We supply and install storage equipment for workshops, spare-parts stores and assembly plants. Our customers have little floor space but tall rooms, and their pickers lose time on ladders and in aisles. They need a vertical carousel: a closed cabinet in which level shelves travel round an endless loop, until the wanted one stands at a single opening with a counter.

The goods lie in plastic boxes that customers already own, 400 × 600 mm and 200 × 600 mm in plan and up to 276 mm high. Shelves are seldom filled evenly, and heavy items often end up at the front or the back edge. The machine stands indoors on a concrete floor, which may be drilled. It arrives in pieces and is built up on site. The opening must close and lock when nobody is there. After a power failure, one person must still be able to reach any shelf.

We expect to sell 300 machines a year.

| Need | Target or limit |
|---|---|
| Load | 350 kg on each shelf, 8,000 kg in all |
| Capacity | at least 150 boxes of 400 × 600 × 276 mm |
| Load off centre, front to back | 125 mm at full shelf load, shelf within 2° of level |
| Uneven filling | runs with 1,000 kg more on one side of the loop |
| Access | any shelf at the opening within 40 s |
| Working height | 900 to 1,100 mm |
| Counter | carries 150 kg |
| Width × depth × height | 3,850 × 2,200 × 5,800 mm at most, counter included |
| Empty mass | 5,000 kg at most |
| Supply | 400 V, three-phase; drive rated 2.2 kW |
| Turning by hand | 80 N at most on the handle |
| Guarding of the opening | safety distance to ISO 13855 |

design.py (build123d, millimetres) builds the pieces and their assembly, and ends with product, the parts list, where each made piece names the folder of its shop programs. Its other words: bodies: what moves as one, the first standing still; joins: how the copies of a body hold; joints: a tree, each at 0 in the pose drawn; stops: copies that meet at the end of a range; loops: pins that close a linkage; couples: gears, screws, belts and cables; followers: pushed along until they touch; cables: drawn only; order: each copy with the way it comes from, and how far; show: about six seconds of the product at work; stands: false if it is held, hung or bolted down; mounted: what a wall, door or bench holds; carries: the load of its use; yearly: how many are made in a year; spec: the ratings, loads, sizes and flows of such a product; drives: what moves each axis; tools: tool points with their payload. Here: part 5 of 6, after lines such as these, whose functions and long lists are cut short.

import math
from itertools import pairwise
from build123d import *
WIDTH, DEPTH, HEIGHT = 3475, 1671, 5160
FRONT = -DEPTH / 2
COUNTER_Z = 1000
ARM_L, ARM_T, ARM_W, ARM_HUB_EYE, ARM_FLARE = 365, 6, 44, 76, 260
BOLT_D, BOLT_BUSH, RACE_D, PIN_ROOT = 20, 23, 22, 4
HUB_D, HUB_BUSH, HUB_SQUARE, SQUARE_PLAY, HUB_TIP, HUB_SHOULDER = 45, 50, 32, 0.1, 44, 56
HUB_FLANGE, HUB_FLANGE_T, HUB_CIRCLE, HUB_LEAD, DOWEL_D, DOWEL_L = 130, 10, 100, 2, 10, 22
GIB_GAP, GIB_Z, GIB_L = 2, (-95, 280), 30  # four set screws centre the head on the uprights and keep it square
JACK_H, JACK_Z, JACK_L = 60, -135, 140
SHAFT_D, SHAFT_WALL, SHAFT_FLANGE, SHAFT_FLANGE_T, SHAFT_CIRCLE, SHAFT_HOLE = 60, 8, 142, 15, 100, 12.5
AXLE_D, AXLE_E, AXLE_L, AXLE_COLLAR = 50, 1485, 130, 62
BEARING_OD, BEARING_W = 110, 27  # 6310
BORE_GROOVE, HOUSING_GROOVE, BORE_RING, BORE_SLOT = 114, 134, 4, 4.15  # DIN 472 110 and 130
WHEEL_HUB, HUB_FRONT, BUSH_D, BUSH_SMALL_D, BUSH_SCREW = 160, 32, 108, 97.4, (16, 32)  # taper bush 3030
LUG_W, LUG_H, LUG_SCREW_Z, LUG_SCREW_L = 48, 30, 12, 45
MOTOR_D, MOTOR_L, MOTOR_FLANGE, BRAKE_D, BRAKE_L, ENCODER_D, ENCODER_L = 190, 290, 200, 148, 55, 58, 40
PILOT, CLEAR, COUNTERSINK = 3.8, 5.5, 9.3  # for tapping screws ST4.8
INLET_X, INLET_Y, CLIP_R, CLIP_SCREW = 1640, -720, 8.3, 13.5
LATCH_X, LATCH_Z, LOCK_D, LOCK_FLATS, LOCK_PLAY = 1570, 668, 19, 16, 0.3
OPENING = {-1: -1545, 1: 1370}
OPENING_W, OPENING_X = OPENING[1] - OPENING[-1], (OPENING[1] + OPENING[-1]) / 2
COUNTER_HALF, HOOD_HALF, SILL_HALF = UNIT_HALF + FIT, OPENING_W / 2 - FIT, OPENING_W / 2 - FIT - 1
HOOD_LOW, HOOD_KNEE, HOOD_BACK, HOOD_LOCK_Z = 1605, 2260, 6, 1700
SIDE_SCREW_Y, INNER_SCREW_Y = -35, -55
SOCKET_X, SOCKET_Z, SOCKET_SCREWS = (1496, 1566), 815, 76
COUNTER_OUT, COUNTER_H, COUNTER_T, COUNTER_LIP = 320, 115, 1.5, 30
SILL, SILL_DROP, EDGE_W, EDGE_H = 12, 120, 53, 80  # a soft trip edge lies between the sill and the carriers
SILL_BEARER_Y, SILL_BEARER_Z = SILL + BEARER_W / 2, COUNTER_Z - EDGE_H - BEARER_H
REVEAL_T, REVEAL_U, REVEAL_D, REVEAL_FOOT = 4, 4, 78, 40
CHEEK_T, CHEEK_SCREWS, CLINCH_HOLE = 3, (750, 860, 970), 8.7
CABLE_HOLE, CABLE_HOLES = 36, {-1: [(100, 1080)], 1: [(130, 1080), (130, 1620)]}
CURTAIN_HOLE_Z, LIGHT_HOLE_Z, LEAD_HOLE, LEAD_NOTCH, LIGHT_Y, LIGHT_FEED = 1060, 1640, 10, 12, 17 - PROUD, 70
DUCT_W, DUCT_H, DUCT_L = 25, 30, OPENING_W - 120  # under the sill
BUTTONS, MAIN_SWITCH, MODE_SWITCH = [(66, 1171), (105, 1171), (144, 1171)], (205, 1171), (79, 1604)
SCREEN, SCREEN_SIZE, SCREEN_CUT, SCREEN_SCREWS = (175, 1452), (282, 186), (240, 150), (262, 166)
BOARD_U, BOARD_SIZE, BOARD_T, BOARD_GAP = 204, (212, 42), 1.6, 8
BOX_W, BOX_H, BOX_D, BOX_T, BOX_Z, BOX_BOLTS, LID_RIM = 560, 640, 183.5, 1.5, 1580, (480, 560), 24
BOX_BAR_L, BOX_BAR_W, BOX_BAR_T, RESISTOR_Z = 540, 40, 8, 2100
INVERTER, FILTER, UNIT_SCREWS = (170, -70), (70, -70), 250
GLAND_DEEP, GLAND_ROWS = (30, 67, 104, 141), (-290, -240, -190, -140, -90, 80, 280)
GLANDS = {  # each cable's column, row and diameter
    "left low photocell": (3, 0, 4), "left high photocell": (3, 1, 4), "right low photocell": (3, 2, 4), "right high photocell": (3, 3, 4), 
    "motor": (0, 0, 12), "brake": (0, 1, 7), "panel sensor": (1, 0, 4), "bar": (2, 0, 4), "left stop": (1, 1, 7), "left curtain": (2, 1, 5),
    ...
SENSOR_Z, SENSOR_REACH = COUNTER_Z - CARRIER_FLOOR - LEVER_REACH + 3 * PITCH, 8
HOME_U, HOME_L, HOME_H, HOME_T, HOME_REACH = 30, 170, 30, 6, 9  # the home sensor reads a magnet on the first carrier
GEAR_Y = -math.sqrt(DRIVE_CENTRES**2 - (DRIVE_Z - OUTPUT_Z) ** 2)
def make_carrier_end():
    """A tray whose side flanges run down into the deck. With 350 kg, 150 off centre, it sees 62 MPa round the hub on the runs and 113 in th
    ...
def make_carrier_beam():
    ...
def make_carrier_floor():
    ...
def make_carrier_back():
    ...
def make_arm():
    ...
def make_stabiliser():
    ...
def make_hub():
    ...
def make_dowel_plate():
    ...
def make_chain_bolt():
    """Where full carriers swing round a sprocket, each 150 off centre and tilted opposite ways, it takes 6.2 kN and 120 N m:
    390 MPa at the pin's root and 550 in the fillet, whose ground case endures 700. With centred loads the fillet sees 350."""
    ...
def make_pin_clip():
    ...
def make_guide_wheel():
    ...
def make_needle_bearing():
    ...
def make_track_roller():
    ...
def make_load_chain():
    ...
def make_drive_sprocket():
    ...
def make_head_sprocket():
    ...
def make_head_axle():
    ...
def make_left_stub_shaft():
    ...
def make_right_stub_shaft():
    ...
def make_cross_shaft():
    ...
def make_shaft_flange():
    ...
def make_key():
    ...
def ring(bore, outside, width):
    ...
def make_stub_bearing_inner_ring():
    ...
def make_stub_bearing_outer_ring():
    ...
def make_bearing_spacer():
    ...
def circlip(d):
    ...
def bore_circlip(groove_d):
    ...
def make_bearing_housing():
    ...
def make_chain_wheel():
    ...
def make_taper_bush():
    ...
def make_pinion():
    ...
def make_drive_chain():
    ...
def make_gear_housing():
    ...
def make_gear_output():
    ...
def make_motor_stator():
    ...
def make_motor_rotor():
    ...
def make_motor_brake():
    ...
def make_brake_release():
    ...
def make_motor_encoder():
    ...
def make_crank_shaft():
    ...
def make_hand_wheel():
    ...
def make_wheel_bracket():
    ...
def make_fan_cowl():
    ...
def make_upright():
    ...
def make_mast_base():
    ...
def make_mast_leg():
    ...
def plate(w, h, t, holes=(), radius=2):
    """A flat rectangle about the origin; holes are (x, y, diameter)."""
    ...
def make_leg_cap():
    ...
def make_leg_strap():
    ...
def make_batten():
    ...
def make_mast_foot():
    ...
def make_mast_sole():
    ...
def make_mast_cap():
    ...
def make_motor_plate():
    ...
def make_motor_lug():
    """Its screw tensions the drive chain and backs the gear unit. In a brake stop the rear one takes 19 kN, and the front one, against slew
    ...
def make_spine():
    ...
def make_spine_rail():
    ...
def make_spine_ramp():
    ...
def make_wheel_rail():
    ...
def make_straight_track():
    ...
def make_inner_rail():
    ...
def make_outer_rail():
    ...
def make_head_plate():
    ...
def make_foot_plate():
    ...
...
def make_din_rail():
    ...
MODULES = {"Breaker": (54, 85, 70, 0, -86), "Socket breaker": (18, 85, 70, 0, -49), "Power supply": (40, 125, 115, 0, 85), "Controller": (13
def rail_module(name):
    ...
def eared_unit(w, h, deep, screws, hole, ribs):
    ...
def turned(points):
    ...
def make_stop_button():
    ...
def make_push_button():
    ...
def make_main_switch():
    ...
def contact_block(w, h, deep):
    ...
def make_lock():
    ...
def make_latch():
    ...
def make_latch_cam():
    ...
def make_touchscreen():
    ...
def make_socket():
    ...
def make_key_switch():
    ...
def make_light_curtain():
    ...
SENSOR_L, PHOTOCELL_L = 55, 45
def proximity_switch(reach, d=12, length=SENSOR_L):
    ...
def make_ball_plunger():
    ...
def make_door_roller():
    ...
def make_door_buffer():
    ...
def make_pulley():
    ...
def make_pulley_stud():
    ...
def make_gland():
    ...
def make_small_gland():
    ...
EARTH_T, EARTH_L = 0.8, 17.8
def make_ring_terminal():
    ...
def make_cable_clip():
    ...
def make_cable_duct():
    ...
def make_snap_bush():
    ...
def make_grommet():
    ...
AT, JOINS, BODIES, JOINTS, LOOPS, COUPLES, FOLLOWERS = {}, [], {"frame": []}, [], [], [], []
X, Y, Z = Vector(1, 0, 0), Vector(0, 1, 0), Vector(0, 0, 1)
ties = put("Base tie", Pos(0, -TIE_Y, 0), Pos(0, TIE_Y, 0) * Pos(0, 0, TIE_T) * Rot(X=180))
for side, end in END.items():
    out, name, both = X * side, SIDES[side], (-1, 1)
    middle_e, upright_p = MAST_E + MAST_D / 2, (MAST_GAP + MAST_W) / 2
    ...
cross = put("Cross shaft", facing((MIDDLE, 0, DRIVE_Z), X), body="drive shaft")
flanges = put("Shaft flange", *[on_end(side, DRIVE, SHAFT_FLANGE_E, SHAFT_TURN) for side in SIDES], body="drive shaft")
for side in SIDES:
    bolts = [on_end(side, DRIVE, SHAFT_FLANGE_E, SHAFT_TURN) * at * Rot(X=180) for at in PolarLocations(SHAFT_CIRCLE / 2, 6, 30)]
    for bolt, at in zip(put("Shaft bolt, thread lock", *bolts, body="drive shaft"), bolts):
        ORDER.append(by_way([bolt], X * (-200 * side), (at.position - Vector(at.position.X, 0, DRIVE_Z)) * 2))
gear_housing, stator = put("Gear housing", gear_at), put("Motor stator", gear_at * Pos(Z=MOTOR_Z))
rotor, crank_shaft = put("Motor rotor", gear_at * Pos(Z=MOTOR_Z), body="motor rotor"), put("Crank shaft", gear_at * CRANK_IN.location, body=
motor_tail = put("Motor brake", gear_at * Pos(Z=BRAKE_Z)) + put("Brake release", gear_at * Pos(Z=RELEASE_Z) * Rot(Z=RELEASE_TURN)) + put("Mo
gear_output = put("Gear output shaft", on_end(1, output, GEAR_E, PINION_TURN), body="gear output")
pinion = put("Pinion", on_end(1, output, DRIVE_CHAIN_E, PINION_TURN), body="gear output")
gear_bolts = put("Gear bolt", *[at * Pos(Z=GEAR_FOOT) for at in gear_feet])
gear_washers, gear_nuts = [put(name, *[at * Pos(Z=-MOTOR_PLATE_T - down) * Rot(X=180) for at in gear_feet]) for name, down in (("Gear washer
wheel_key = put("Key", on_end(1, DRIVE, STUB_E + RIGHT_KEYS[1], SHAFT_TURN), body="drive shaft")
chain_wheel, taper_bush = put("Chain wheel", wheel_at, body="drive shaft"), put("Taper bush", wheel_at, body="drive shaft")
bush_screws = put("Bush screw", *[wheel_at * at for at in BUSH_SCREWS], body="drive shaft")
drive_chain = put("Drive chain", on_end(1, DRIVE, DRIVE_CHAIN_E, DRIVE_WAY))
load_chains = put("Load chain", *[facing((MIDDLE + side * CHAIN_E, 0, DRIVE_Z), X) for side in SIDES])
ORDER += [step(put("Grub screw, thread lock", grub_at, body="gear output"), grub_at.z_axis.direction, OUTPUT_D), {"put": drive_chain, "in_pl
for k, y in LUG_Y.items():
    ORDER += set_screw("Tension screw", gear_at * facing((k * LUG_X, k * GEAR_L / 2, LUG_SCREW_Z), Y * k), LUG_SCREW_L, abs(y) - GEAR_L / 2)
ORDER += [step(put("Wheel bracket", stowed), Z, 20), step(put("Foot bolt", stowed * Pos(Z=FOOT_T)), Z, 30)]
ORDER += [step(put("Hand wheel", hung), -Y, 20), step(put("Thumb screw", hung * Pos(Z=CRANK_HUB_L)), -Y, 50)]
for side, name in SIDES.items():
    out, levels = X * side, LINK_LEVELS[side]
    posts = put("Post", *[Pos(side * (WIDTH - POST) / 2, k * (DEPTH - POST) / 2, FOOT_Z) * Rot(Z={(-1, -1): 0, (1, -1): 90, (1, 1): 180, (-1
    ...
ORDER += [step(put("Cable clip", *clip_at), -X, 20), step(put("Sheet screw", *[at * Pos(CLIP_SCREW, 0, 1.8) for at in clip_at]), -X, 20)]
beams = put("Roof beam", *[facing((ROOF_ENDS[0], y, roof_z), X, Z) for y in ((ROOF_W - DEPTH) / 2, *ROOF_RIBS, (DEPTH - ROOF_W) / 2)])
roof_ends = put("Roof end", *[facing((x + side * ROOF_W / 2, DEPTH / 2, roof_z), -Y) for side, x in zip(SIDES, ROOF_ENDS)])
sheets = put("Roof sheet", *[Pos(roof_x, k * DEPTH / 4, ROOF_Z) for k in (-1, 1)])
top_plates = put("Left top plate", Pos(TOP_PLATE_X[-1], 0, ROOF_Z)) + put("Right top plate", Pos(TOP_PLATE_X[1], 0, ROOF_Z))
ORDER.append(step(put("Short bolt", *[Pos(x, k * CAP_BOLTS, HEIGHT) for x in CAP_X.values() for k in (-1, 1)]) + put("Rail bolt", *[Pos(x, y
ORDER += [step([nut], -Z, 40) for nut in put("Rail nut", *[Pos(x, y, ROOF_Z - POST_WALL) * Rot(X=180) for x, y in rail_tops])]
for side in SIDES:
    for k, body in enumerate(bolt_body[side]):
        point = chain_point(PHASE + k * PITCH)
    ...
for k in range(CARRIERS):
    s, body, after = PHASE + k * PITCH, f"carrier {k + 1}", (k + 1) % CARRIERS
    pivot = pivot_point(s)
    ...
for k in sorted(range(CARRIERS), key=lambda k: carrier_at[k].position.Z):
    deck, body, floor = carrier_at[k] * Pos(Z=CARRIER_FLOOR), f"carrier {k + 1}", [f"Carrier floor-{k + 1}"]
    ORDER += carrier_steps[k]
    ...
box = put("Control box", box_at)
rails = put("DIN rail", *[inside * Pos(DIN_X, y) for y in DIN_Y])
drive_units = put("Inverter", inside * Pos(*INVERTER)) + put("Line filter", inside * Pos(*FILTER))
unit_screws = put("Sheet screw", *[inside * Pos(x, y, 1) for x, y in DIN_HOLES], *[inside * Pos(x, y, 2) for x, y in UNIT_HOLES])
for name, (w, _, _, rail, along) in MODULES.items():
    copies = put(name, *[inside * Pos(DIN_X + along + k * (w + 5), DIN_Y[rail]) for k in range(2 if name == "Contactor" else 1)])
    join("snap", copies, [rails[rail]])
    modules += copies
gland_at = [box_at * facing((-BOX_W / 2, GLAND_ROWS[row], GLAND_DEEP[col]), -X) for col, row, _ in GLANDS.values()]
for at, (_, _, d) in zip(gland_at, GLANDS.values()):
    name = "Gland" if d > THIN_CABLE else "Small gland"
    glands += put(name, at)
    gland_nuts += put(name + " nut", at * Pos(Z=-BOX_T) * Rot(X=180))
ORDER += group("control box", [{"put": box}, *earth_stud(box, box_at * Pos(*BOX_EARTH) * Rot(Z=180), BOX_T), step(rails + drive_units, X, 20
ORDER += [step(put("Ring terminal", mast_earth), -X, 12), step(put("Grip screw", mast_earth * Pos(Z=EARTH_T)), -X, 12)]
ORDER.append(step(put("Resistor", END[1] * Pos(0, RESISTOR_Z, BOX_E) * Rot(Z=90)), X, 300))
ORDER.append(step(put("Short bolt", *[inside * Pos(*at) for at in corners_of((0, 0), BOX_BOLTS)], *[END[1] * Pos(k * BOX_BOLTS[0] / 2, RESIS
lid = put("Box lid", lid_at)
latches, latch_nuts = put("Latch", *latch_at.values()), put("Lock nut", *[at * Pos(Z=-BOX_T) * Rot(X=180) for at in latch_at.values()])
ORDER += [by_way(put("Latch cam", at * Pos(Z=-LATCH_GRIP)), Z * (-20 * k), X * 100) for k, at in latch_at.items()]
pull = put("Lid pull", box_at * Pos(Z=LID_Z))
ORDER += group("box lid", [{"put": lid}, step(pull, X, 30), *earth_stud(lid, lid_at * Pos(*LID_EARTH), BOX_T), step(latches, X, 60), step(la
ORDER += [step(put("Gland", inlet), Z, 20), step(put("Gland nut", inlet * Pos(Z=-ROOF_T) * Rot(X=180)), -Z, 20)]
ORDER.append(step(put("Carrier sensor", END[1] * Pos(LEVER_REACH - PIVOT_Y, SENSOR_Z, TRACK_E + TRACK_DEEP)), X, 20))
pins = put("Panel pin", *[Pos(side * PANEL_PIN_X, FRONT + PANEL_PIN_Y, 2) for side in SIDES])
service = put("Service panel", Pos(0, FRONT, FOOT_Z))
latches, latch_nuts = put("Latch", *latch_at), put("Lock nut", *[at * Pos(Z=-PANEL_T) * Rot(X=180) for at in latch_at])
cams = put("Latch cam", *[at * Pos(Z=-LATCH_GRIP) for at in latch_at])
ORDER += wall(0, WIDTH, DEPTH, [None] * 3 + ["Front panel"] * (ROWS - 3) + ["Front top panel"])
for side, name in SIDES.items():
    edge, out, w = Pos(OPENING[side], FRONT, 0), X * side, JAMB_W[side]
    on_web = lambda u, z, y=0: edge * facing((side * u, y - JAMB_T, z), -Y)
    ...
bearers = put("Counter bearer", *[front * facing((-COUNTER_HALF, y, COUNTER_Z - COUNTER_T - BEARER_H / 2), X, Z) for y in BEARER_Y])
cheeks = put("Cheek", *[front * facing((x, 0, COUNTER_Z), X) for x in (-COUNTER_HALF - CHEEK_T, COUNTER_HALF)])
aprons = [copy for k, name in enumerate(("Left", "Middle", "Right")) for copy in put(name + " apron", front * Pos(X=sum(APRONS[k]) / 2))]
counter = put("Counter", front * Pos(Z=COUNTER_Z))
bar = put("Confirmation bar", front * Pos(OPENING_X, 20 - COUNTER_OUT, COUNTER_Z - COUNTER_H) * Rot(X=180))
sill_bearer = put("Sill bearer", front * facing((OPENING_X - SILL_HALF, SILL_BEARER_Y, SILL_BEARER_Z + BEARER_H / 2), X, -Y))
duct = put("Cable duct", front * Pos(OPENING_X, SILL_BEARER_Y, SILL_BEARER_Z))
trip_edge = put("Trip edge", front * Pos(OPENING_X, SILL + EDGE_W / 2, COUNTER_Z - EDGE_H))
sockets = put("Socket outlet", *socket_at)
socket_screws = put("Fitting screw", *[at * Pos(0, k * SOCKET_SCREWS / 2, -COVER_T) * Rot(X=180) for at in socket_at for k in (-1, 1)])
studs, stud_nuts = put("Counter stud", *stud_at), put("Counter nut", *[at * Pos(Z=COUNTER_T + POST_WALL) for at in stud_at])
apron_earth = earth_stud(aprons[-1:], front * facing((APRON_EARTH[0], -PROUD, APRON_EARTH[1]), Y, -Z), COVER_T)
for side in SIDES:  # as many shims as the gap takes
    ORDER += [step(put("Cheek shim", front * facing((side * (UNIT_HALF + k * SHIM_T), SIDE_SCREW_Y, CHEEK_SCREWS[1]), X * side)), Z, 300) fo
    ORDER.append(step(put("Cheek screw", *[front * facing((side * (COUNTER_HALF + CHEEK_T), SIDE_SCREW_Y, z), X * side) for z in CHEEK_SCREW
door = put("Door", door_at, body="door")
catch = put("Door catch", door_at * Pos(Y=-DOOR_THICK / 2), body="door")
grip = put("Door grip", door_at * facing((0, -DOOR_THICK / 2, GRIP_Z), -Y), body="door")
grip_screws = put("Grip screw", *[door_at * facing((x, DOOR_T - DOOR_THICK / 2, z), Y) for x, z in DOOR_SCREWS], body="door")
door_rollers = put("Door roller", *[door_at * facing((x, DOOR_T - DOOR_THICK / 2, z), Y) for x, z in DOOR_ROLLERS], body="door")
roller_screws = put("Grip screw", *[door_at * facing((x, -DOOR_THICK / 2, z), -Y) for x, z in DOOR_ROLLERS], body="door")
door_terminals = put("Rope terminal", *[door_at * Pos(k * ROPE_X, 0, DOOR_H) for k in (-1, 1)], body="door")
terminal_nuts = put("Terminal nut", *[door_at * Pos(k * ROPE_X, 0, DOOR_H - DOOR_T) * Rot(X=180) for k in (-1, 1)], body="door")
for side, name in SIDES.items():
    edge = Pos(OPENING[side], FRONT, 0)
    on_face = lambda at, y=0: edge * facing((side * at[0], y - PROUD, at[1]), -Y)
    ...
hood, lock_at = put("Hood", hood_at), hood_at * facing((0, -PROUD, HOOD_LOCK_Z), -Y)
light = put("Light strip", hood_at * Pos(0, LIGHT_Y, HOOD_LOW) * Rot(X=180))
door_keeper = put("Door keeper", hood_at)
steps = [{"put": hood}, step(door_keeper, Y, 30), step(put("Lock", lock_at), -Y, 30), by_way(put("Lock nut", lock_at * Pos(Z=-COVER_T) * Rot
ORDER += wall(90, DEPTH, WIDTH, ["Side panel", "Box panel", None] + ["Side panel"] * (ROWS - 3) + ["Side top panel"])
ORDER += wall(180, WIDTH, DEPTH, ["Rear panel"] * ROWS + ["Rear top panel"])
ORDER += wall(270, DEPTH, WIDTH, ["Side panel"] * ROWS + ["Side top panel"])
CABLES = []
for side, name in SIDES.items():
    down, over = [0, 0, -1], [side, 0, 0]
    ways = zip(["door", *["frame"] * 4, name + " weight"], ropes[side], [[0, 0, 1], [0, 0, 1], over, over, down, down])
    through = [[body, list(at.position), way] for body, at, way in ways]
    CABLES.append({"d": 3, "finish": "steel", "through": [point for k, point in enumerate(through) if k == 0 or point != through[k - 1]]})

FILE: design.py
def lead(d, finish, start, *moves):
    """A fixed cable. Each move gives the coordinates that change; the corners are rounded."""
    corners = [Vector(start)]
    for move in moves:
        corners.append(Vector(*{**dict(zip("xyz", corners[-1])), **move}.values()))
    legs = [(a, b) for a, b in pairwise(corners) if (b - a).length > 0.1]
    through = []
    for k, (a, b) in enumerate(legs):
        way, bend = (b - a).normalized(), min(3.5 * d, (b - a).length / (1 + (0 < k < len(legs) - 1)) - 0.5)
        through += [["frame", list(p), list(way)] for p in (a + way * bend * (k > 0), b - way * bend * (k < len(legs) - 1))]
    CABLES.append({"d": d, "finish": finish + " rubber", "through": through})


def unit_face(name, x=0, y=0, z=0, copy=0):
    """A point given in a placed piece's own coordinates."""
    return (AT[name][copy] * Pos(x, y, z)).position


def to(point, order):
    return [{axis: getattr(Vector(point), axis.upper())} for axis in order]


def module_end(name, along=0, top=True, copy=0):
    """A terminal on the upper or lower shoulder of a rail module."""
    return unit_face(name, along, MODULES[name][1] / 2 * (1 if top else -1), GLAND_DEEP[0] - BOX_T, copy)


def from_box(name, finish, *moves, start=None):
    """From a unit's terminals, or from the terminal row, through the cable's gland."""
    gland = gland_at[list(GLANDS).index(name)].position
    first = to(gland, "z") if start else to(gland, "xz")
    lead(GLANDS[name][2], finish, start or unit_face("Terminal row", 8 * list(GLANDS).index(name) - 95, 0, MODULES["Terminal row"][2] + 4), *first, *moves)


def back_of(name, deep, x=0, y=0, copy=0):
    return unit_face(name, x, y, -deep, copy)


LOW_HOLE, HIGH_HOLE = [Vector(OPENING[1] + u, FRONT, z) for u, z in CABLE_HOLES[1]]
LEFT_HOLE = Vector(OPENING[-1] - CABLE_HOLES[-1][0][0], FRONT, CABLE_HOLES[-1][0][1])
BEHIND_UNITS, REVEAL_Y, IN_DUCT = FRONT - 28, FRONT + INNER_SCREW_Y + 1, SILL_BEARER_Z - DUCT_H / 2
LANES = [FRONT + 100 + 25 * k for k in range(12)]  # the cables hang side by side between the control box and the front
switch_in, switch_out = back_of("Main switch contacts", 24, 12, -29), back_of("Main switch contacts", 30, 18, 29)
motor_in = unit_face("Motor stator", MOTOR_D / 2 + 20, 0, MOTOR_L - 40)
inverter = lambda y, deep, x=0: unit_face("Inverter", x, y, deep - BOX_T)


def through_duct(dy, dz):
    return [{"z": IN_DUCT + dz}, {"y": FRONT + SILL_BEARER_Y + dy}]


def through_hole(hole, dx, dz, lane):
    return [{"y": LANES[lane]}, {"z": hole.Z + dz}, {"x": hole.X + dx}]


lead(12, "black", (INLET_X, INLET_Y, HEIGHT + 26), {"z": HEIGHT - 200}, {"x": MAINS_X, "z": HEIGHT - 400}, {"z": LOW_HOLE.Z + 5}, {"x": LOW_HOLE.X + 6}, *to(switch_in, "yxz"))
from_box("supply", "black", *through_hole(HIGH_HOLE, 6, 5, 1), *to(switch_out, "yxz"), start=module_end("Breaker"))
from_box("motor", "orange", *to(motor_in, "y"), {"z": COUNTER_Z + 100}, {"x": motor_in.X, "z": COUNTER_Z - 100}, *to(motor_in, "z"), start=inverter(-115, GLAND_DEEP[0]))
from_box("brake", "black", *to(motor_in + Y * 30, "y"), {"z": COUNTER_Z + 80}, {"x": motor_in.X, "z": COUNTER_Z - 120}, *to(motor_in, "z"), start=module_end("Terminal row", -85, False))
encoder_in = unit_face("Motor encoder", 0, ENCODER_D / 2, ENCODER_L / 2)
from_box("encoder", "green", {"y": GEAR_Y + MOTOR_D / 2 + 40}, {"z": COUNTER_Z + 40}, *to(encoder_in, "xzy"), start=module_end("Controller", -40))
from_box("resistor", "black", {"y": LANES[-1] + 90}, {"x": unit_face("Resistor", z=45).X, "z": RESISTOR_Z}, {"y": -220}, start=inverter(115, GLAND_DEEP[1]))
from_box("resistor switch", "red", {"y": LANES[-1] + 70}, {"x": unit_face("Resistor", z=45).X, "z": RESISTOR_Z + 28}, {"y": -220})
from_box("screen", "grey", *through_hole(HIGH_HOLE, -7, -5, 2), {"y": BEHIND_UNITS + 4}, {"z": SCREEN[1] + 40}, *to(back_of("Touchscreen", 20), "y"), start=unit_face("Controller", 20, 30, GLAND_DEEP[1] - BOX_T))
from_box("buttons", "grey", *through_hole(HIGH_HOLE, -7, 6, 3), {"y": BEHIND_UNITS - 6}, *to(back_of("Stop contacts", 35, 0, 19, 1), "xz"))
from_box("light", "grey", *through_hole(HIGH_HOLE, 5, -9, 5), {"y": REVEAL_Y}, {"z": LIGHT_HOLE_Z}, {"x": OPENING[1] - LIGHT_FEED}, {"z": HOOD_LOW - 4})
from_box("sockets", "black", *through_hole(LOW_HOLE, -7, -5, 6), {"y": BEHIND_UNITS - 4}, {"z": SOCKET_Z + 120}, {"y": BEHIND_UNITS + 14, "z": SOCKET_Z + 60}, *to(back_of("Socket outlet", 30), "zy"))
from_box("right curtain", "yellow", *through_hole(LOW_HOLE, -7, 6, 7), {"y": REVEAL_Y}, {"x": OPENING[1] + 70}, {"x": OPENING[1] + 40, "z": CURTAIN_HOLE_Z}, {"x": OPENING[1]})
from_box("left stop", "yellow", {"y": LANES[2]}, *through_duct(-5, 0), {"x": LEFT_HOLE.X + 5}, {"z": LEFT_HOLE.Z + 4}, *to(back_of("Stop contacts", 25, 0, -19), "yz"))
from_box("left curtain", "yellow", {"y": LANES[2]}, *through_duct(-5, -9), {"x": LEFT_HOLE.X - 6}, {"z": LEFT_HOLE.Z - 4}, {"y": REVEAL_Y}, {"x": OPENING[-1] - 70}, {"x": OPENING[-1] - 40, "z": CURTAIN_HOLE_Z}, {"x": OPENING[-1]})
from_box("bar", "grey", {"y": LANES[3]}, {"z": IN_DUCT - 32}, {"y": FRONT + 10}, {"x": BAR_HOLE[0]}, {"y": FRONT - 25}, {"z": BAR_HOLE[1]}, {"y": FRONT - COUNTER_OUT + 30})
edge_in = unit_face("Trip edge", SILL_HALF - 60, EDGE_W / 2 - 6)
from_box("trip edge", "yellow", {"y": LANES[4]}, {"x": INLET_X + 28}, {"z": IN_DUCT - 22}, *to(edge_in, "yxz"))
from_box("panel sensor", "yellow", {"y": LANES[3]}, {"x": INLET_X}, {"z": IN_DUCT - 32}, {"x": unit_face("Panel sensor").X, "y": unit_face("Panel sensor").Y}, *to(unit_face("Panel sensor", z=20), "z"))
from_box("door sensor", "yellow", {"y": FRONT + 65}, *to(unit_face("Door sensor", z=47), "zxy"))
from_box("carrier sensor", "grey", {"y": LANES[-1] + 105}, *to(unit_face("Carrier sensor", z=SENSOR_L - SENSOR_REACH), "zyx"))
home_in = unit_face("Home sensor", z=SENSOR_L - HOME_REACH)
from_box("home sensor", "grey", *to(home_in + X * 30, "yxz"), *to(home_in, "x"))
for copy, level in enumerate(("low", "high")):
    sender, receiver = [unit_face("Photocell " + name, z=PHOTOCELL_L - REVEAL_T, copy=copy) for name in ("sender", "receiver")]
    from_box(f"right {level} photocell", "yellow", *to(receiver + X * (30 + 10 * copy), "yxz"), *to(receiver, "x"))
    from_box(f"left {level} photocell", "yellow", {"y": LANES[0] - 10}, {"x": LATCH_X + 10 * copy}, *through_duct(5, -9 * copy), *to(sender - X * (20 + 10 * copy), "xyz"), *to(sender, "x"))

# Earth: box, mast, lid, apron and right column each have a terminal and a lead of their own.
box_ring, mast_ring, lid_ring, apron_ring, column_ring = [unit_face("Ring terminal", EARTH_L, 0, 2.45, copy) for copy in range(5)]
EARTH = "#9acd32"
lead(4, EARTH, box_ring, {"y": box_ring.Y - 20}, {"x": module_end("Terminal row").X}, *to(module_end("Terminal row", 60, False), "yz"))
lead(4, EARTH, lid_ring, {"y": lid_ring.Y + 40}, {"x": module_end("Terminal row").X + 20}, {"y": lid_ring.Y + 10}, {"x": module_end("Terminal row").X}, *to(module_end("Terminal row", 88, False), "yz"))
from_box("earth", EARTH, {"y": -BOX_W / 2 - 60}, {"z": mast_ring.Z - 45}, *to(mast_ring, "xyz"))
lead(4, EARTH, apron_ring, {"z": apron_ring.Z - 16}, {"y": FRONT - 22}, *to(back_of("Socket outlet", 30, 10, 12), "xzy"))
lead(4, EARTH, column_ring, {"z": column_ring.Z - 20}, {"y": BEHIND_UNITS + 18}, *to(back_of("Main switch contacts", 50, -15, 15), "xzy"))

# In the right column
lead(3, "grey", back_of("Mode switch", 18), {"y": BEHIND_UNITS - 10}, {"x": unit_face("Mode switch").X - 20}, *to(back_of("Stop contacts", 25, -8, 19, 1), "z"))
lead(4, "grey", back_of("Touchscreen", 20, BOARD_U - SCREEN[0], -50), {"y": BEHIND_UNITS + 10}, *to(back_of("Key board", 0), "zy"))
lead(4, "grey", back_of("Stop contacts", 25, -7, -19, 1), *to(back_of("Button contacts", 25, 0, 20), "z"))
for k in range(len(BUTTONS) - 1):
    lead(3, "grey", back_of("Button contacts", 25, 6, -20, k), {"z": BUTTONS[0][1] - 40}, *to(back_of("Button contacts", 25, -6, -20, k + 1), "xz"))
lead(5, "black", back_of("Socket outlet", 30, 10, -10), {"y": BEHIND_UNITS + 14}, *to(back_of("Socket outlet", 30, 0, -10, 1), "xy"))

# In the control box: from terminal to terminal, by way of a level between or above the rails
UPPER_DUCT, LOWER_DUCT, TOP_DUCT = BOX_Z + 100, BOX_Z - 110, BOX_Z + 270
for d, finish, start, level, end in (
    (6, "black", module_end("Breaker", 12, False), UPPER_DUCT + 14, unit_face("Line filter", -15, 115, 28)),
    (6, "black", unit_face("Line filter", 15, 115, 28), TOP_DUCT + 14, module_end("Contactor", -10)),
    (6, "black", module_end("Contactor", 0, False), UPPER_DUCT + 14, inverter(115, GLAND_DEEP[0], -40)),
    (4, "black", module_end("Breaker", -12, False), UPPER_DUCT, module_end("Power supply", -8, False)),
    (4, "black", module_end("Breaker", 20), TOP_DUCT - 10, module_end("Socket breaker")),
    (5, "black", module_end("Socket breaker", 0, False), UPPER_DUCT - 20, module_end("Terminal row", -77.5)),
    (4, "blue", module_end("Power supply", 10, False), UPPER_DUCT - 10, module_end("Controller", 40)),
    (4, "blue", module_end("Controller", -58), UPPER_DUCT - 32, module_end("Safety relay", 6)),
    (4, "yellow", module_end("Safety relay", -6), UPPER_DUCT - 4, module_end("Contactor", -16, False, 1)),
    (5, "yellow", module_end("Safety relay", 16), UPPER_DUCT - 26, inverter(115, GLAND_DEEP[0], 10)),
    (4, "black", module_end("Breaker", 10), TOP_DUCT + 4, module_end("Contactor", 10, True, 1)),
    (4, "black", module_end("Contactor", 12, False, 1), UPPER_DUCT + 8, module_end("Brake rectifier", -6)),
    (4, "red", inverter(115, GLAND_DEEP[0], -15), UPPER_DUCT + 20, module_end("Brake rectifier", 6)),
    (4, "black", module_end("Brake rectifier", 0, False), LOWER_DUCT, module_end("Terminal row", -85)),
    (6, "yellow", module_end("Safety relay", 0, False), LOWER_DUCT, module_end("Terminal row", -50)),
    (8, "blue", module_end("Controller", 0, False), LOWER_DUCT, module_end("Terminal row", 40)),
    (5, "grey", module_end("Controller", 58), UPPER_DUCT - 20, inverter(115, GLAND_DEEP[0], 30)),
):
    lead(d, finish, start, {"z": level}, *to(end, "yz"))
coil = module_end("Contactor", -16, False)  # its current comes from the safety relay by way of the resistor's thermal switch
lead(4, "red", module_end("Terminal row", 89), {"z": LOWER_DUCT - 20}, {"y": INVERTER[0] - 155}, {"z": UPPER_DUCT - 10}, *to(coil, "yz"))


if __name__ == "__main__":
    shape = {
        "Base tie": make_base_tie(),
        "Mast base": make_mast_base(),
        "Mast foot": make_mast_foot(),
        "Mast sole": make_mast_sole(),
        "Upright": make_upright(),
        "Mast cap": make_mast_cap(),
        "Mast leg": make_mast_leg(),
        "Leg cap": make_leg_cap(),
        "Leg strap": make_leg_strap(),
        "Batten": make_batten(),
        "Head bracket": make_head_bracket(),
        "Jack block": make_jack_block(),
        "Motor plate": make_motor_plate(),
        "Motor lug": make_motor_lug(),
        "Foot cheek": make_foot_cheek(),
        "Bearing pad": make_bearing_pad(),
        "Head saddle": make_head_saddle(),
        "Head cheek": make_head_cheek(),
        "Slide block": make_slide_block(),
        "Clamp plate": make_clamp_plate(),
        "Spine": make_spine(),
        "Spine rail": make_spine_rail(),
        "Spine ramp": make_spine_ramp(),
        "Foot plate": make_foot_plate(),
        "Head plate": make_head_plate(),
        "Inner rail": make_inner_rail(),
        "Outer rail": make_outer_rail(),
        "Long stay": make_long_stay(),
        "Short stay": make_short_stay(),
        "Rail stay": make_rail_stay(),
        "Link lug": make_link_lug(),
        "Wheel rail": make_wheel_rail(),
        "Straight track": make_straight_track(),
        "Carrier end": make_carrier_end(),
        "Carrier beam": make_carrier_beam(),
        "Carrier floor": make_carrier_floor(),
        "Carrier back": make_carrier_back(),
        "Shelf ledge": make_shelf_ledge(),
        "Arm": make_arm(),
        "Stabiliser": make_stabiliser(),
        "Hub": make_hub(),
        "Dowel plate": make_dowel_plate(),
        "Chain bolt": make_chain_bolt(),
        "Guide wheel": make_guide_wheel(),
        "Needle bearing": make_needle_bearing(),
        "Drive sprocket": make_drive_sprocket(),
        "Head sprocket": make_head_sprocket(),
        "Head axle": make_head_axle(),
        "Left stub shaft": make_left_stub_shaft(),
        "Right stub shaft": make_right_stub_shaft(),
        "Cross shaft": make_cross_shaft(),
        "Shaft flange": make_shaft_flange(),
        "Bearing housing": make_bearing_housing(),
        "Bearing spacer": make_bearing_spacer(),
        "Bolt bush": ring(BOLT_D, BOLT_BUSH, ARM_T),
        "Hub bush": ring(HUB_D, HUB_BUSH, ARM_T),
        "Bolt circlip": circlip(BOLT_D),
        "Pin clip": make_pin_clip(),
        "Hub dowel": dowel_pin(DOWEL_D, DOWEL_L),
        "Axle circlip": circlip(AXLE_D),
        "Stub circlip": circlip(SHAFT_D),

        "Bore circlip": bore_circlip(BORE_GROOVE),
        "Housing circlip": bore_circlip(HOUSING_GROOVE),
        "Track roller, thread lock": make_track_roller(),
        "Load chain": make_load_chain(),
        "Drive chain": make_drive_chain(),
        "Chain wheel": make_chain_wheel(),
        "Taper bush": make_taper_bush(),
        "Bush screw": grub_screw(*BUSH_SCREW),
        "Pinion": make_pinion(),
        "Key": make_key(),
        "Head bearing inner ring": ring(AXLE_D, 69, BEARING_W),
        "Head bearing outer ring": ring(69.1, BEARING_OD, BEARING_W),
        "Stub bearing inner ring": make_stub_bearing_inner_ring(),
        "Stub bearing outer ring": make_stub_bearing_outer_ring(),
        "Gear housing": make_gear_housing(),
        "Gear output shaft": make_gear_output(),
        "Motor stator": make_motor_stator(),
        "Motor rotor": make_motor_rotor(),
        "Motor brake": make_motor_brake(),
        "Brake release": make_brake_release(),
        "Motor encoder": make_motor_encoder(),
        "Fan cowl": make_fan_cowl(),
        "Crank shaft": make_crank_shaft(),
        "Hand wheel": make_hand_wheel(),
        "Wheel bracket": make_wheel_bracket(),
        "Thumb screw": turned([(0, -40), (4.2, -40), (5, -39), (5, 0), (10, 0), (10, 15), (18, 15), (18, 23), (0, 23)]),
        "Foot bolt": hex_bolt(10, 16),
        "Clamp bolt": hex_bolt(12, 40),
        "Bearing bolt, thread lock": cap_screw(12, 35),
        "Shaft bolt, thread lock": hex_bolt(12, 30),
        "Gear bolt": hex_bolt(12, 55),
        "Hub bolt, thread lock": hex_bolt(10, 20),
        "Pinch screw, thread lock": cap_screw(10, 55),
        "Flange bolt": flange_bolt(25),
        "Track bolt": flange_bolt(16),
        "Jack screw": hex_bolt(20, JACK_L),
        "Gib screw": hex_bolt(12, GIB_L),
        "Tension screw": grub_screw(12, LUG_SCREW_L),
        "Gear washer": ring(13, 24, 2.5),
        "Gear nut": make_lock_nut(),
        "Grub screw, thread lock": grub_screw(10, 8),
        "Jack nut": hex_nut(20, 30, 10),
        "Thin nut": hex_nut(12, 18, 6),
        "Post": make_post(),
        "Post foot": make_post_foot(),
        "Jamb bar": make_jamb_bar(),
        "End rail": make_end_rail(),
        "Deep rail": make_deep_rail(),
        "Rail shelf": make_rail_shelf(),
        "Rail tray": make_rail_tray(),
        "Roof beam": make_roof_beam(),
        "Roof end": make_roof_end(),
        "Left top plate": make_left_top_plate(),
        "Right top plate": make_right_top_plate(),
        "Roof sheet": make_roof_sheet(),
        "Rear panel": make_rear_panel(),
        "Rear top panel": make_rear_top_panel(),
        "Front panel": make_rear_panel(),
        "Front top panel": make_rear_top_panel(),
        "Side panel": make_side_panel(),
        "Side top panel": make_side_top_panel(),
        "Box panel": make_box_panel(),
        "Service panel": make_service_panel(),
        "Control box": make_control_box(),
        "Box lid": make_box_lid(),
        "Left jamb": make_left_jamb(),
        "Right jamb": make_right_jamb(),
        "Left reveal": make_left_reveal(),
        "Right reveal": make_right_reveal(),
        "Left column": make_left_column(),
        "Right column": make_right_column(),
        "Weight tube": make_weight_tube(),
        "Left pulley plate": make_left_pulley_plate(),
        "Right pulley plate": make_right_pulley_plate(),
        "Latch keeper": make_latch_keeper(),
        "Hood tab": make_hood_tab(),
        "Home bracket": make_home_bracket(),
        "Door": make_door(),
        "Door catch": make_door_catch(),
        "Cheek": make_cheek(),
        "Cheek shim": make_cheek_shim(),
        "Left apron": make_left_apron(),
        "Middle apron": make_middle_apron(),
        "Right apron": make_right_apron(),
        "Counter bearer": make_counter_bearer(),
        "Sill bearer": make_sill_bearer(),
        "Hood": make_hood(),
        "Door keeper": make_door_keeper(),
        "Counter": make_counter(),
        "Box bar": make_box_bar(),
        "Door grip": make_door_grip(),
        "Door guide": make_door_guide(),
        "Counterweight": make_counterweight(),
        "Key bezel": make_key_bezel(),
        "Key board": make_key_board(),
        "Shelf": make_shelf(),
        "Shelf support": make_shelf_support(),
        "Low narrow box": storage_box(1, 0),
        "Low wide box": storage_box(2, 0),
        "Medium narrow box": storage_box(1, 1),
        "Medium wide box": storage_box(2, 1),
        "Tall narrow box": storage_box(1, 3),
        "Tall wide box": storage_box(2, 3),
        "White carton": carton("White carton"),
        "Long carton": carton("Long carton"),
        "Brown carton": carton("Brown carton"),
        "Small carton": carton("Small carton"),
        "Pale carton": carton("Pale carton"),
        "Breaker": rail_module("Breaker"),
        "Socket breaker": rail_module("Socket breaker"),
        "Power supply": rail_module("Power supply"),
        "Controller": rail_module("Controller"),
        "Safety relay": rail_module("Safety relay"),
        "Brake rectifier": rail_module("Brake rectifier"),
        "Terminal row": rail_module("Terminal row"),
        "Contactor": rail_module("Contactor"),
        "DIN rail": make_din_rail(),
        "Inverter": eared_unit(110, 230, 135, UNIT_SCREWS, CLEAR, 10),
        "Line filter": eared_unit(60, 230, 80, UNIT_SCREWS, CLEAR, 1),
        "Resistor": eared_unit(90, 440, 70, BOX_BOLTS[0], 9, 24),
        "Gland": make_gland(),
        "Gland nut": hex_nut(20, 26, 6),
        "Small gland": make_small_gland(),
        "Small gland nut": hex_nut(12, 17, 5),
        "Ring terminal": make_ring_terminal(),
        "Earth stud": turned([(0, 0), (2.5, 0), (2.5, 11.4), (1.9, 12), (0, 12)]),
        "Hood pin": turned([(0, 0), (3, 0), (3, 15.4), (2.4, 16), (0, 16)]),
        "Cable clip": make_cable_clip(),
        "Cable duct": make_cable_duct(),
        "Snap bush": make_snap_bush(),
        "Grommet": make_grommet(),
        "Carrier sensor": proximity_switch(SENSOR_REACH),
        "Home sensor": proximity_switch(HOME_REACH),
        "Home magnet": turned([(0, -12), (2.5, -12), (2.5, 0), (8, 0), (8, 6), (0, 6)]),
        "Panel sensor": proximity_switch(35),
        "Door sensor": proximity_switch(8),
        "Emergency stop": make_stop_button(),
        "Stop contacts": contact_block(30, 38, 45),
        "Reset button": make_push_button(),
        "Jog button": make_push_button(),
        "Button contacts": contact_block(30, 40, 50),
        "Main switch": make_main_switch(),
        "Main switch contacts": contact_block(58, 58, 50),
        "Lock": make_lock(),
        "Mode switch": make_lock(),
        "Latch": make_latch(),
        "Latch cam": make_latch_cam(),
        "Lid pull": make_lid_pull(),
        "Ball plunger, thread lock": make_ball_plunger(),
        "Lock nut": hex_nut(LOCK_D, 22, 4),
        "Touchscreen": make_touchscreen(),
        "Touchscreen glass": plate(SCREEN_SIZE[0] - 8, SCREEN_SIZE[1] - 10, 1),
        "Key switch": make_key_switch(),
        "Socket outlet": make_socket(),
        "Light curtain": make_light_curtain(),
        "Photocell sender": proximity_switch(REVEAL_T, 8, PHOTOCELL_L),
        "Photocell receiver": proximity_switch(REVEAL_T, 8, PHOTOCELL_L),
        "Light strip": plate(OPENING_W - 100, 12, 5),
        "Confirmation bar": plate(OPENING_W, 20, 6),
        "Trip edge": make_trip_edge(),
        "Pulley": make_pulley(),
        "Pulley stud": make_pulley_stud(),
        "Door buffer": make_door_buffer(),
        "Door roller": make_door_roller(),
        "Rope terminal": turned([(0, -9), (2.5, -9), (2.5, 0), (4.5, 0), (4.5, 4), (3, 4), (3, 25), (0, 25)]),
        "Short bolt": hex_bolt(8, 12),
        "Rail bolt": hex_bolt(8, 16),
        "Rail nut": hex_nut(8, 13, 6.8),
        "Terminal nut": hex_nut(5, 8, 4.7),
        "Panel screw": pan_screw(4.8, 13, 9.1, 4),
        "Sheet screw": pan_screw(4.8, 9.5, 9.1, 4),
        "Grip screw": pan_screw(5, 8, 9.5, 3.7),
        "Cheek screw": pan_screw(6, 16, 10.5, 3.3),
        "Jamb screw": pan_screw(6, 12, 10.5, 3.3),
        "Counter stud": turned([(0, 0), (3, 0), (3, 11.4), (2.4, 12), (0, 12)]),
        "Counter nut": make_flange_nut(),
        "Curtain screw": pan_screw(4.8, 16, 9.1, 4),
        "Clinch nut": turned([(3, -0.9), (CLINCH_HOLE / 2, -0.9), (CLINCH_HOLE / 2, 0), (5.5, 0), (5.5, 4), (3, 4)]),
        "Fitting screw": pan_screw(4, 6, 8, 3.1),
        "Board screw": pan_screw(3, 6, 5.6, 2.4),
        "Guide screw": make_guide_screw(),
        "Board standoff": ring(3, 4.2, 10),
        "Panel pin": dowel_pin(8, 24),
    }
    assembly = Compound(children=[
        *[at * shape["Base tie"] for at in AT["Base tie"]],  # Base tie
        *[at * shape["Mast base"] for at in AT["Mast base"]],  # Mast base
        *[at * shape["Mast foot"] for at in AT["Mast foot"]],  # Mast foot
        *[at * shape["Mast sole"] for at in AT["Mast sole"]],  # Mast sole
        *[at * shape["Upright"] for at in AT["Upright"]],  # Upright
        *[at * shape["Mast cap"] for at in AT["Mast cap"]],  # Mast cap
        *[at * shape["Mast leg"] for at in AT["Mast leg"]],  # Mast leg
        *[at * shape["Leg cap"] for at in AT["Leg cap"]],  # Leg cap
        *[at * shape["Counter"] for at in AT["Counter"]],  # Counter
        *[at * shape["Leg strap"] for at in AT["Leg strap"]],  # Leg strap
        *[at * shape["Batten"] for at in AT["Batten"]],  # Batten
        *[at * shape["Head bracket"] for at in AT["Head bracket"]],  # Head bracket
        *[at * shape["Jack block"] for at in AT["Jack block"]],  # Jack block
        *[at * shape["Rear panel"] for at in AT["Rear panel"]],  # Rear panel
        *[at * shape["Front panel"] for at in AT["Front panel"]],  # Front panel
        *[at * shape["Motor plate"] for at in AT["Motor plate"]],  # Motor plate
        *[at * shape["Motor lug"] for at in AT["Motor lug"]],  # Motor lug
        *[at * shape["Foot cheek"] for at in AT["Foot cheek"]],  # Foot cheek
        *[at * shape["Bearing pad"] for at in AT["Bearing pad"]],  # Bearing pad
        *[at * shape["Head saddle"] for at in AT["Head saddle"]],  # Head saddle
        *[at * shape["Head cheek"] for at in AT["Head cheek"]],  # Head cheek
        *[at * shape["Slide block"] for at in AT["Slide block"]],  # Slide block
        *[at * shape["Clamp plate"] for at in AT["Clamp plate"]],  # Clamp plate
        *[at * shape["Spine"] for at in AT["Spine"]],  # Spine
        *[at * shape["Spine rail"] for at in AT["Spine rail"]],  # Spine rail
        *[at * shape["Spine ramp"] for at in AT["Spine ramp"]],  # Spine ramp
        *[at * shape["Foot plate"] for at in AT["Foot plate"]],  # Foot plate
        *[at * shape["Head plate"] for at in AT["Head plate"]],  # Head plate
        *[at * shape["Inner rail"] for at in AT["Inner rail"]],  # Inner rail
        *[at * shape["Outer rail"] for at in AT["Outer rail"]],  # Outer rail
        *[at * shape["Long stay"] for at in AT["Long stay"]],  # Long stay
        *[at * shape["Short stay"] for at in AT["Short stay"]],  # Short stay
        *[at * shape["Rail stay"] for at in AT["Rail stay"]],  # Rail stay
        *[at * shape["Link lug"] for at in AT["Link lug"]],  # Link lug
        *[at * shape["Wheel rail"] for at in AT["Wheel rail"]],  # Wheel rail
        *[at * shape["Straight track"] for at in AT["Straight track"]],  # Straight track
        *[at * shape["Carrier end"] for at in AT["Carrier end"]],  # Carrier end
        *[at * shape["Carrier floor"] for at in AT["Carrier floor"]],  # Carrier floor
        *[at * shape["Carrier back"] for at in AT["Carrier back"]],  # Carrier back
        *[at * shape["Shelf ledge"] for at in AT["Shelf ledge"]],  # Shelf ledge
        *[at * shape["Arm"] for at in AT["Arm"]],  # Arm
        *[at * shape["Stabiliser"] for at in AT["Stabiliser"]],  # Stabiliser
        *[at * shape["Hub"] for at in AT["Hub"]],  # Hub
        *[at * shape["Dowel plate"] for at in AT["Dowel plate"]],  # Dowel plate
        *[at * shape["Chain bolt"] for at in AT["Chain bolt"]],  # Chain bolt
        *[at * shape["Guide wheel"] for at in AT["Guide wheel"]],  # Guide wheel
        *[at * shape["Needle bearing"] for at in AT["Needle bearing"]],  # Needle bearing
        *[at * shape["Drive sprocket"] for at in AT["Drive sprocket"]],  # Drive sprocket
        *[at * shape["Head sprocket"] for at in AT["Head sprocket"]],  # Head sprocket
        *[at * shape["Head axle"] for at in AT["Head axle"]],  # Head axle
        *[at * shape["Left stub shaft"] for at in AT["Left stub shaft"]],  # Left stub shaft
        *[at * shape["Right stub shaft"] for at in AT["Right stub shaft"]],  # Right stub shaft
        *[at * shape["Cross shaft"] for at in AT["Cross shaft"]],  # Cross shaft
        *[at * shape["Shaft flange"] for at in AT["Shaft flange"]],  # Shaft flange
        *[at * shape["Bearing housing"] for at in AT["Bearing housing"]],  # Bearing housing
        *[at * shape["Bearing spacer"] for at in AT["Bearing spacer"]],  # Bearing spacer
        *[at * shape["Bolt bush"] for at in AT["Bolt bush"]],  # Bolt bush
        *[at * shape["Hub bush"] for at in AT["Hub bush"]],  # Hub bush
        *[at * shape["Bolt circlip"] for at in AT["Bolt circlip"]],  # Bolt circlip
        *[at * shape["Pin clip"] for at in AT["Pin clip"]],  # Pin clip
        *[at * shape["Hub dowel"] for at in AT["Hub dowel"]],  # Hub dowel
        *[at * shape["Axle circlip"] for at in AT["Axle circlip"]],  # Axle circlip
        *[at * shape["Stub circlip"] for at in AT["Stub circlip"]],  # Stub circlip
        *[at * shape["Bore circlip"] for at in AT["Bore circlip"]],  # Bore circlip
        *[at * shape["Housing circlip"] for at in AT["Housing circlip"]],  # Housing circlip
        *[at * shape["Track roller, thread lock"] for at in AT["Track roller, thread lock"]],  # Track roller, thread lock
        *[at * shape["Load chain"] for at in AT["Load chain"]],  # Load chain
        *[at * shape["Drive chain"] for at in AT["Drive chain"]],  # Drive chain
        *[at * shape["Chain wheel"] for at in AT["Chain wheel"]],  # Chain wheel
        *[at * shape["Taper bush"] for at in AT["Taper bush"]],  # Taper bush
        *[at * shape["Bush screw"] for at in AT["Bush screw"]],  # Bush screw
        *[at * shape["Pinion"] for at in AT["Pinion"]],  # Pinion
        *[at * shape["Key"] for at in AT["Key"]],  # Key
        *[at * shape["Head bearing inner ring"] for at in AT["Head bearing inner ring"]],  # Head bearing inner ring
        *[at * shape["Head bearing outer ring"] for at in AT["Head bearing outer ring"]],  # Head bearing outer ring
        *[at * shape["Stub bearing inner ring"] for at in AT["Stub bearing inner ring"]],  # Stub bearing inner ring
        *[at * shape["Stub bearing outer ring"] for at in AT["Stub bearing outer ring"]],  # Stub bearing outer ring
        *[at * shape["Gear housing"] for at in AT["Gear housing"]],  # Gear housing
        *[at * shape["Gear output shaft"] for at in AT["Gear output shaft"]],  # Gear output shaft
        *[at * shape["Motor stator"] for at in AT["Motor stator"]],  # Motor stator
        *[at * shape["Motor rotor"] for at in AT["Motor rotor"]],  # Motor rotor
        *[at * shape["Motor brake"] for at in AT["Motor brake"]],  # Motor brake
        *[at * shape["Brake release"] for at in AT["Brake release"]],  # Brake release
        *[at * shape["Motor encoder"] for at in AT["Motor encoder"]],  # Motor encoder
        *[at * shape["Fan cowl"] for at in AT["Fan cowl"]],  # Fan cowl
        *[at * shape["Crank shaft"] for at in AT["Crank shaft"]],  # Crank shaft
        *[at * shape["Hand wheel"] for at in AT["Hand wheel"]],  # Hand wheel
        *[at * shape["Wheel bracket"] for at in AT["Wheel bracket"]],  # Wheel bracket
        *[at * shape["Thumb screw"] for at in AT["Thumb screw"]],  # Thumb screw
        *[at * shape["Foot bolt"] for at in AT["Foot bolt"]],  # Foot bolt
        *[at * shape["Clamp bolt"] for at in AT["Clamp bolt"]],  # Clamp bolt
        *[at * shape["Bearing bolt, thread lock"] for at in AT["Bearing bolt, thread lock"]],  # Bearing bolt, thread lock
        *[at * shape["Shaft bolt, thread lock"] for at in AT["Shaft bolt, thread lock"]],  # Shaft bolt, thread lock
        *[at * shape["Gear bolt"] for at in AT["Gear bolt"]],  # Gear bolt
        *[at * shape["Hub bolt, thread lock"] for at in AT["Hub bolt, thread lock"]],  # Hub bolt, thread lock
        *[at * shape["Pinch screw, thread lock"] for at in AT["Pinch screw, thread lock"]],  # Pinch screw, thread lock
        *[at * shape["Flange bolt"] for at in AT["Flange bolt"]],  # Flange bolt
        *[at * shape["Track bolt"] for at in AT["Track bolt"]],  # Track bolt
        *[at * shape["Jack screw"] for at in AT["Jack screw"]],  # Jack screw
        *[at * shape["Gib screw"] for at in AT["Gib screw"]],  # Gib screw
        *[at * shape["Tension screw"] for at in AT["Tension screw"]],  # Tension screw
        *[at * shape["Gear washer"] for at in AT["Gear washer"]],  # Gear washer
        *[at * shape["Gear nut"] for at in AT["Gear nut"]],  # Gear nut
        *[at * shape["Grub screw, thread lock"] for at in AT["Grub screw, thread lock"]],  # Grub screw, thread lock
        *[at * shape["Jack nut"] for at in AT["Jack nut"]],  # Jack nut
        *[at * shape["Thin nut"] for at in AT["Thin nut"]],  # Thin nut
        *[at * shape["Post"] for at in AT["Post"]],  # Post
        *[at * shape["Post foot"] for at in AT["Post foot"]],  # Post foot
        *[at * shape["Jamb bar"] for at in AT["Jamb bar"]],  # Jamb bar
        *[at * shape["End rail"] for at in AT["End rail"]],  # End rail
        *[at * shape["Deep rail"] for at in AT["Deep rail"]],  # Deep rail
        *[at * shape["Rail shelf"] for at in AT["Rail shelf"]],  # Rail shelf
        *[at * shape["Rail tray"] for at in AT["Rail tray"]],  # Rail tray
        *[at * shape["Roof beam"] for at in AT["Roof beam"]],  # Roof beam
        *[at * shape["Roof end"] for at in AT["Roof end"]],  # Roof end
        *[at * shape["Left top plate"] for at in AT["Left top plate"]],  # Left top plate
        *[at * shape["Right top plate"] for at in AT["Right top plate"]],  # Right top plate
        *[at * shape["Roof sheet"] for at in AT["Roof sheet"]],  # Roof sheet
        *[at * shape["Rear top panel"] for at in AT["Rear top panel"]],  # Rear top panel
        *[at * shape["Front top panel"] for at in AT["Front top panel"]],  # Front top panel
        *[at * shape["Side panel"] for at in AT["Side panel"]],  # Side panel
        *[at * shape["Side top panel"] for at in AT["Side top panel"]],  # Side top panel
        *[at * shape["Box panel"] for at in AT["Box panel"]],  # Box panel
        *[at * shape["Control box"] for at in AT["Control box"]],  # Control box
        *[at * shape["Box lid"] for at in AT["Box lid"]],  # Box lid
        *[at * shape["Hood"] for at in AT["Hood"]],  # Hood
        *[at * shape["Carrier beam"] for at in AT["Carrier beam"]],  # Carrier beam
        *[at * shape["Left jamb"] for at in AT["Left jamb"]],  # Left jamb
        *[at * shape["Right jamb"] for at in AT["Right jamb"]],  # Right jamb
        *[at * shape["Left reveal"] for at in AT["Left reveal"]],  # Left reveal
        *[at * shape["Shelf"] for at in AT["Shelf"]],  # Shelf
        *[at * shape["Right reveal"] for at in AT["Right reveal"]],  # Right reveal
        *[at * shape["Left column"] for at in AT["Left column"]],  # Left column
        *[at * shape["Right column"] for at in AT["Right column"]],  # Right column
        *[at * shape["Weight tube"] for at in AT["Weight tube"]],  # Weight tube
        *[at * shape["Left pulley plate"] for at in AT["Left pulley plate"]],  # Left pulley plate
        *[at * shape["Right pulley plate"] for at in AT["Right pulley plate"]],  # Right pulley plate
        *[at * shape["Latch keeper"] for at in AT["Latch keeper"]],  # Latch keeper
        *[at * shape["Service panel"] for at in AT["Service panel"]],  # Service panel
        *[at * shape["Hood tab"] for at in AT["Hood tab"]],  # Hood tab
        *[at * shape["Home bracket"] for at in AT["Home bracket"]],  # Home bracket
        *[at * shape["Door catch"] for at in AT["Door catch"]],  # Door catch
        *[at * shape["Cheek"] for at in AT["Cheek"]],  # Cheek
        *[at * shape["Cheek shim"] for at in AT["Cheek shim"]],  # Cheek shim
        *[at * shape["Left apron"] for at in AT["Left apron"]],  # Left apron
        *[at * shape["Middle apron"] for at in AT["Middle apron"]],  # Middle apron
        *[at * shape["Right apron"] for at in AT["Right apron"]],  # Right apron
        *[at * shape["Door"] for at in AT["Door"]],  # Door
        *[at * shape["Counter bearer"] for at in AT["Counter bearer"]],  # Counter bearer
        *[at * shape["Sill bearer"] for at in AT["Sill bearer"]],  # Sill bearer
        *[at * shape["Door keeper"] for at in AT["Door keeper"]],  # Door keeper
        *[at * shape["Box bar"] for at in AT["Box bar"]],  # Box bar
        *[at * shape["Door grip"] for at in AT["Door grip"]],  # Door grip
        *[at * shape["Door guide"] for at in AT["Door guide"]],  # Door guide
        *[at * shape["Counterweight"] for at in AT["Counterweight"]],  # Counterweight
        *[at * shape["Key bezel"] for at in AT["Key bezel"]],  # Key bezel
        *[at * shape["Key board"] for at in AT["Key board"]],  # Key board
        *[at * shape["Shelf support"] for at in AT["Shelf support"]],  # Shelf support
        *[at * shape["Low narrow box"] for at in AT["Low narrow box"]],  # Low narrow box
        *[at * shape["Low wide box"] for at in AT["Low wide box"]],  # Low wide box
        *[at * shape["Medium narrow box"] for at in AT["Medium narrow box"]],  # Medium narrow box
        *[at * shape["Medium wide box"] for at in AT["Medium wide box"]],  # Medium wide box
        *[at * shape["Tall narrow box"] for at in AT["Tall narrow box"]],  # Tall narrow box
        *[at * shape["Tall wide box"] for at in AT["Tall wide box"]],  # Tall wide box
        *[at * shape["White carton"] for at in AT["White carton"]],  # White carton
        *[at * shape["Long carton"] for at in AT["Long carton"]],  # Long carton
        *[at * shape["Brown carton"] for at in AT["Brown carton"]],  # Brown carton
        *[at * shape["Small carton"] for at in AT["Small carton"]],  # Small carton
        *[at * shape["Pale carton"] for at in AT["Pale carton"]],  # Pale carton
        *[at * shape["Breaker"] for at in AT["Breaker"]],  # Breaker
        *[at * shape["Socket breaker"] for at in AT["Socket breaker"]],  # Socket breaker
        *[at * shape["Power supply"] for at in AT["Power supply"]],  # Power supply
        *[at * shape["Controller"] for at in AT["Controller"]],  # Controller
        *[at * shape["Safety relay"] for at in AT["Safety relay"]],  # Safety relay
        *[at * shape["Brake rectifier"] for at in AT["Brake rectifier"]],  # Brake rectifier
        *[at * shape["Terminal row"] for at in AT["Terminal row"]],  # Terminal row
        *[at * shape["Contactor"] for at in AT["Contactor"]],  # Contactor
        *[at * shape["DIN rail"] for at in AT["DIN rail"]],  # DIN rail
        *[at * shape["Inverter"] for at in AT["Inverter"]],  # Inverter
        *[at * shape["Line filter"] for at in AT["Line filter"]],  # Line filter
        *[at * shape["Resistor"] for at in AT["Resistor"]],  # Resistor
        *[at * shape["Gland"] for at in AT["Gland"]],  # Gland
        *[at * shape["Gland nut"] for at in AT["Gland nut"]],  # Gland nut
        *[at * shape["Small gland"] for at in AT["Small gland"]],  # Small gland
        *[at * shape["Small gland nut"] for at in AT["Small gland nut"]],  # Small gland nut
        *[at * shape["Ring terminal"] for at in AT["Ring terminal"]],  # Ring terminal
        *[at * shape["Earth stud"] for at in AT["Earth stud"]],  # Earth stud
        *[at * shape["Hood pin"] for at in AT["Hood pin"]],  # Hood pin
        *[at * shape["Cable clip"] for at in AT["Cable clip"]],  # Cable clip
        *[at * shape["Cable duct"] for at in AT["Cable duct"]],  # Cable duct
        *[at * shape["Snap bush"] for at in AT["Snap bush"]],  # Snap bush
        *[at * shape["Grommet"] for at in AT["Grommet"]],  # Grommet
        *[at * shape["Carrier sensor"] for at in AT["Carrier sensor"]],  # Carrier sensor
        *[at * shape["Home sensor"] for at in AT["Home sensor"]],  # Home sensor
        *[at * shape["Home magnet"] for at in AT["Home magnet"]],  # Home magnet
        *[at * shape["Panel sensor"] for at in AT["Panel sensor"]],  # Panel sensor
        *[at * shape["Door sensor"] for at in AT["Door sensor"]],  # Door sensor
        *[at * shape["Emergency stop"] for at in AT["Emergency stop"]],  # Emergency stop
        *[at * shape["Stop contacts"] for at in AT["Stop contacts"]],  # Stop contacts
        *[at * shape["Reset button"] for at in AT["Reset button"]],  # Reset button
        *[at * shape["Jog button"] for at in AT["Jog button"]],  # Jog button
        *[at * shape["Button contacts"] for at in AT["Button contacts"]],  # Button contacts
        *[at * shape["Main switch"] for at in AT["Main switch"]],  # Main switch
        *[at * shape["Main switch contacts"] for at in AT["Main switch contacts"]],  # Main switch contacts
        *[at * shape["Lock"] for at in AT["Lock"]],  # Lock
        *[at * shape["Mode switch"] for at in AT["Mode switch"]],  # Mode switch
        *[at * shape["Latch"] for at in AT["Latch"]],  # Latch
        *[at * shape["Latch cam"] for at in AT["Latch cam"]],  # Latch cam
        *[at * shape["Lid pull"] for at in AT["Lid pull"]],  # Lid pull
        *[at * shape["Ball plunger, thread lock"] for at in AT["Ball plunger, thread lock"]],  # Ball plunger, thread lock
        *[at * shape["Lock nut"] for at in AT["Lock nut"]],  # Lock nut
        *[at * shape["Touchscreen"] for at in AT["Touchscreen"]],  # Touchscreen
        *[at * shape["Touchscreen glass"] for at in AT["Touchscreen glass"]],  # Touchscreen glass
        *[at * shape["Key switch"] for at in AT["Key switch"]],  # Key switch
        *[at * shape["Socket outlet"] for at in AT["Socket outlet"]],  # Socket outlet
        *[at * shape["Light curtain"] for at in AT["Light curtain"]],  # Light curtain
        *[at * shape["Photocell sender"] for at in AT["Photocell sender"]],  # Photocell sender
        *[at * shape["Photocell receiver"] for at in AT["Photocell receiver"]],  # Photocell receiver
        *[at * shape["Light strip"] for at in AT["Light strip"]],  # Light strip
        *[at * shape["Confirmation bar"] for at in AT["Confirmation bar"]],  # Confirmation bar
        *[at * shape["Trip edge"] for at in AT["Trip edge"]],  # Trip edge
        *[at * shape["Pulley"] for at in AT["Pulley"]],  # Pulley
        *[at * shape["Pulley stud"] for at in AT["Pulley stud"]],  # Pulley stud
        *[at * shape["Door buffer"] for at in AT["Door buffer"]],  # Door buffer
        *[at * shape["Door roller"] for at in AT["Door roller"]],  # Door roller
        *[at * shape["Rope terminal"] for at in AT["Rope terminal"]],  # Rope terminal
        *[at * shape["Short bolt"] for at in AT["Short bolt"]],  # Short bolt
        *[at * shape["Rail bolt"] for at in AT["Rail bolt"]],  # Rail bolt
        *[at * shape["Rail nut"] for at in AT["Rail nut"]],  # Rail nut
        *[at * shape["Terminal nut"] for at in AT["Terminal nut"]],  # Terminal nut
        *[at * shape["Panel screw"] for at in AT["Panel screw"]],  # Panel screw
        *[at * shape["Sheet screw"] for at in AT["Sheet screw"]],  # Sheet screw
        *[at * shape["Grip screw"] for at in AT["Grip screw"]],  # Grip screw
        *[at * shape["Cheek screw"] for at in AT["Cheek screw"]],  # Cheek screw
        *[at * shape["Jamb screw"] for at in AT["Jamb screw"]],  # Jamb screw
        *[at * shape["Counter stud"] for at in AT["Counter stud"]],  # Counter stud
        *[at * shape["Counter nut"] for at in AT["Counter nut"]],  # Counter nut
        *[at * shape["Curtain screw"] for at in AT["Curtain screw"]],  # Curtain screw
        *[at * shape["Clinch nut"] for at in AT["Clinch nut"]],  # Clinch nut
        *[at * shape["Fitting screw"] for at in AT["Fitting screw"]],  # Fitting screw
        *[at * shape["Board screw"] for at in AT["Board screw"]],  # Board screw
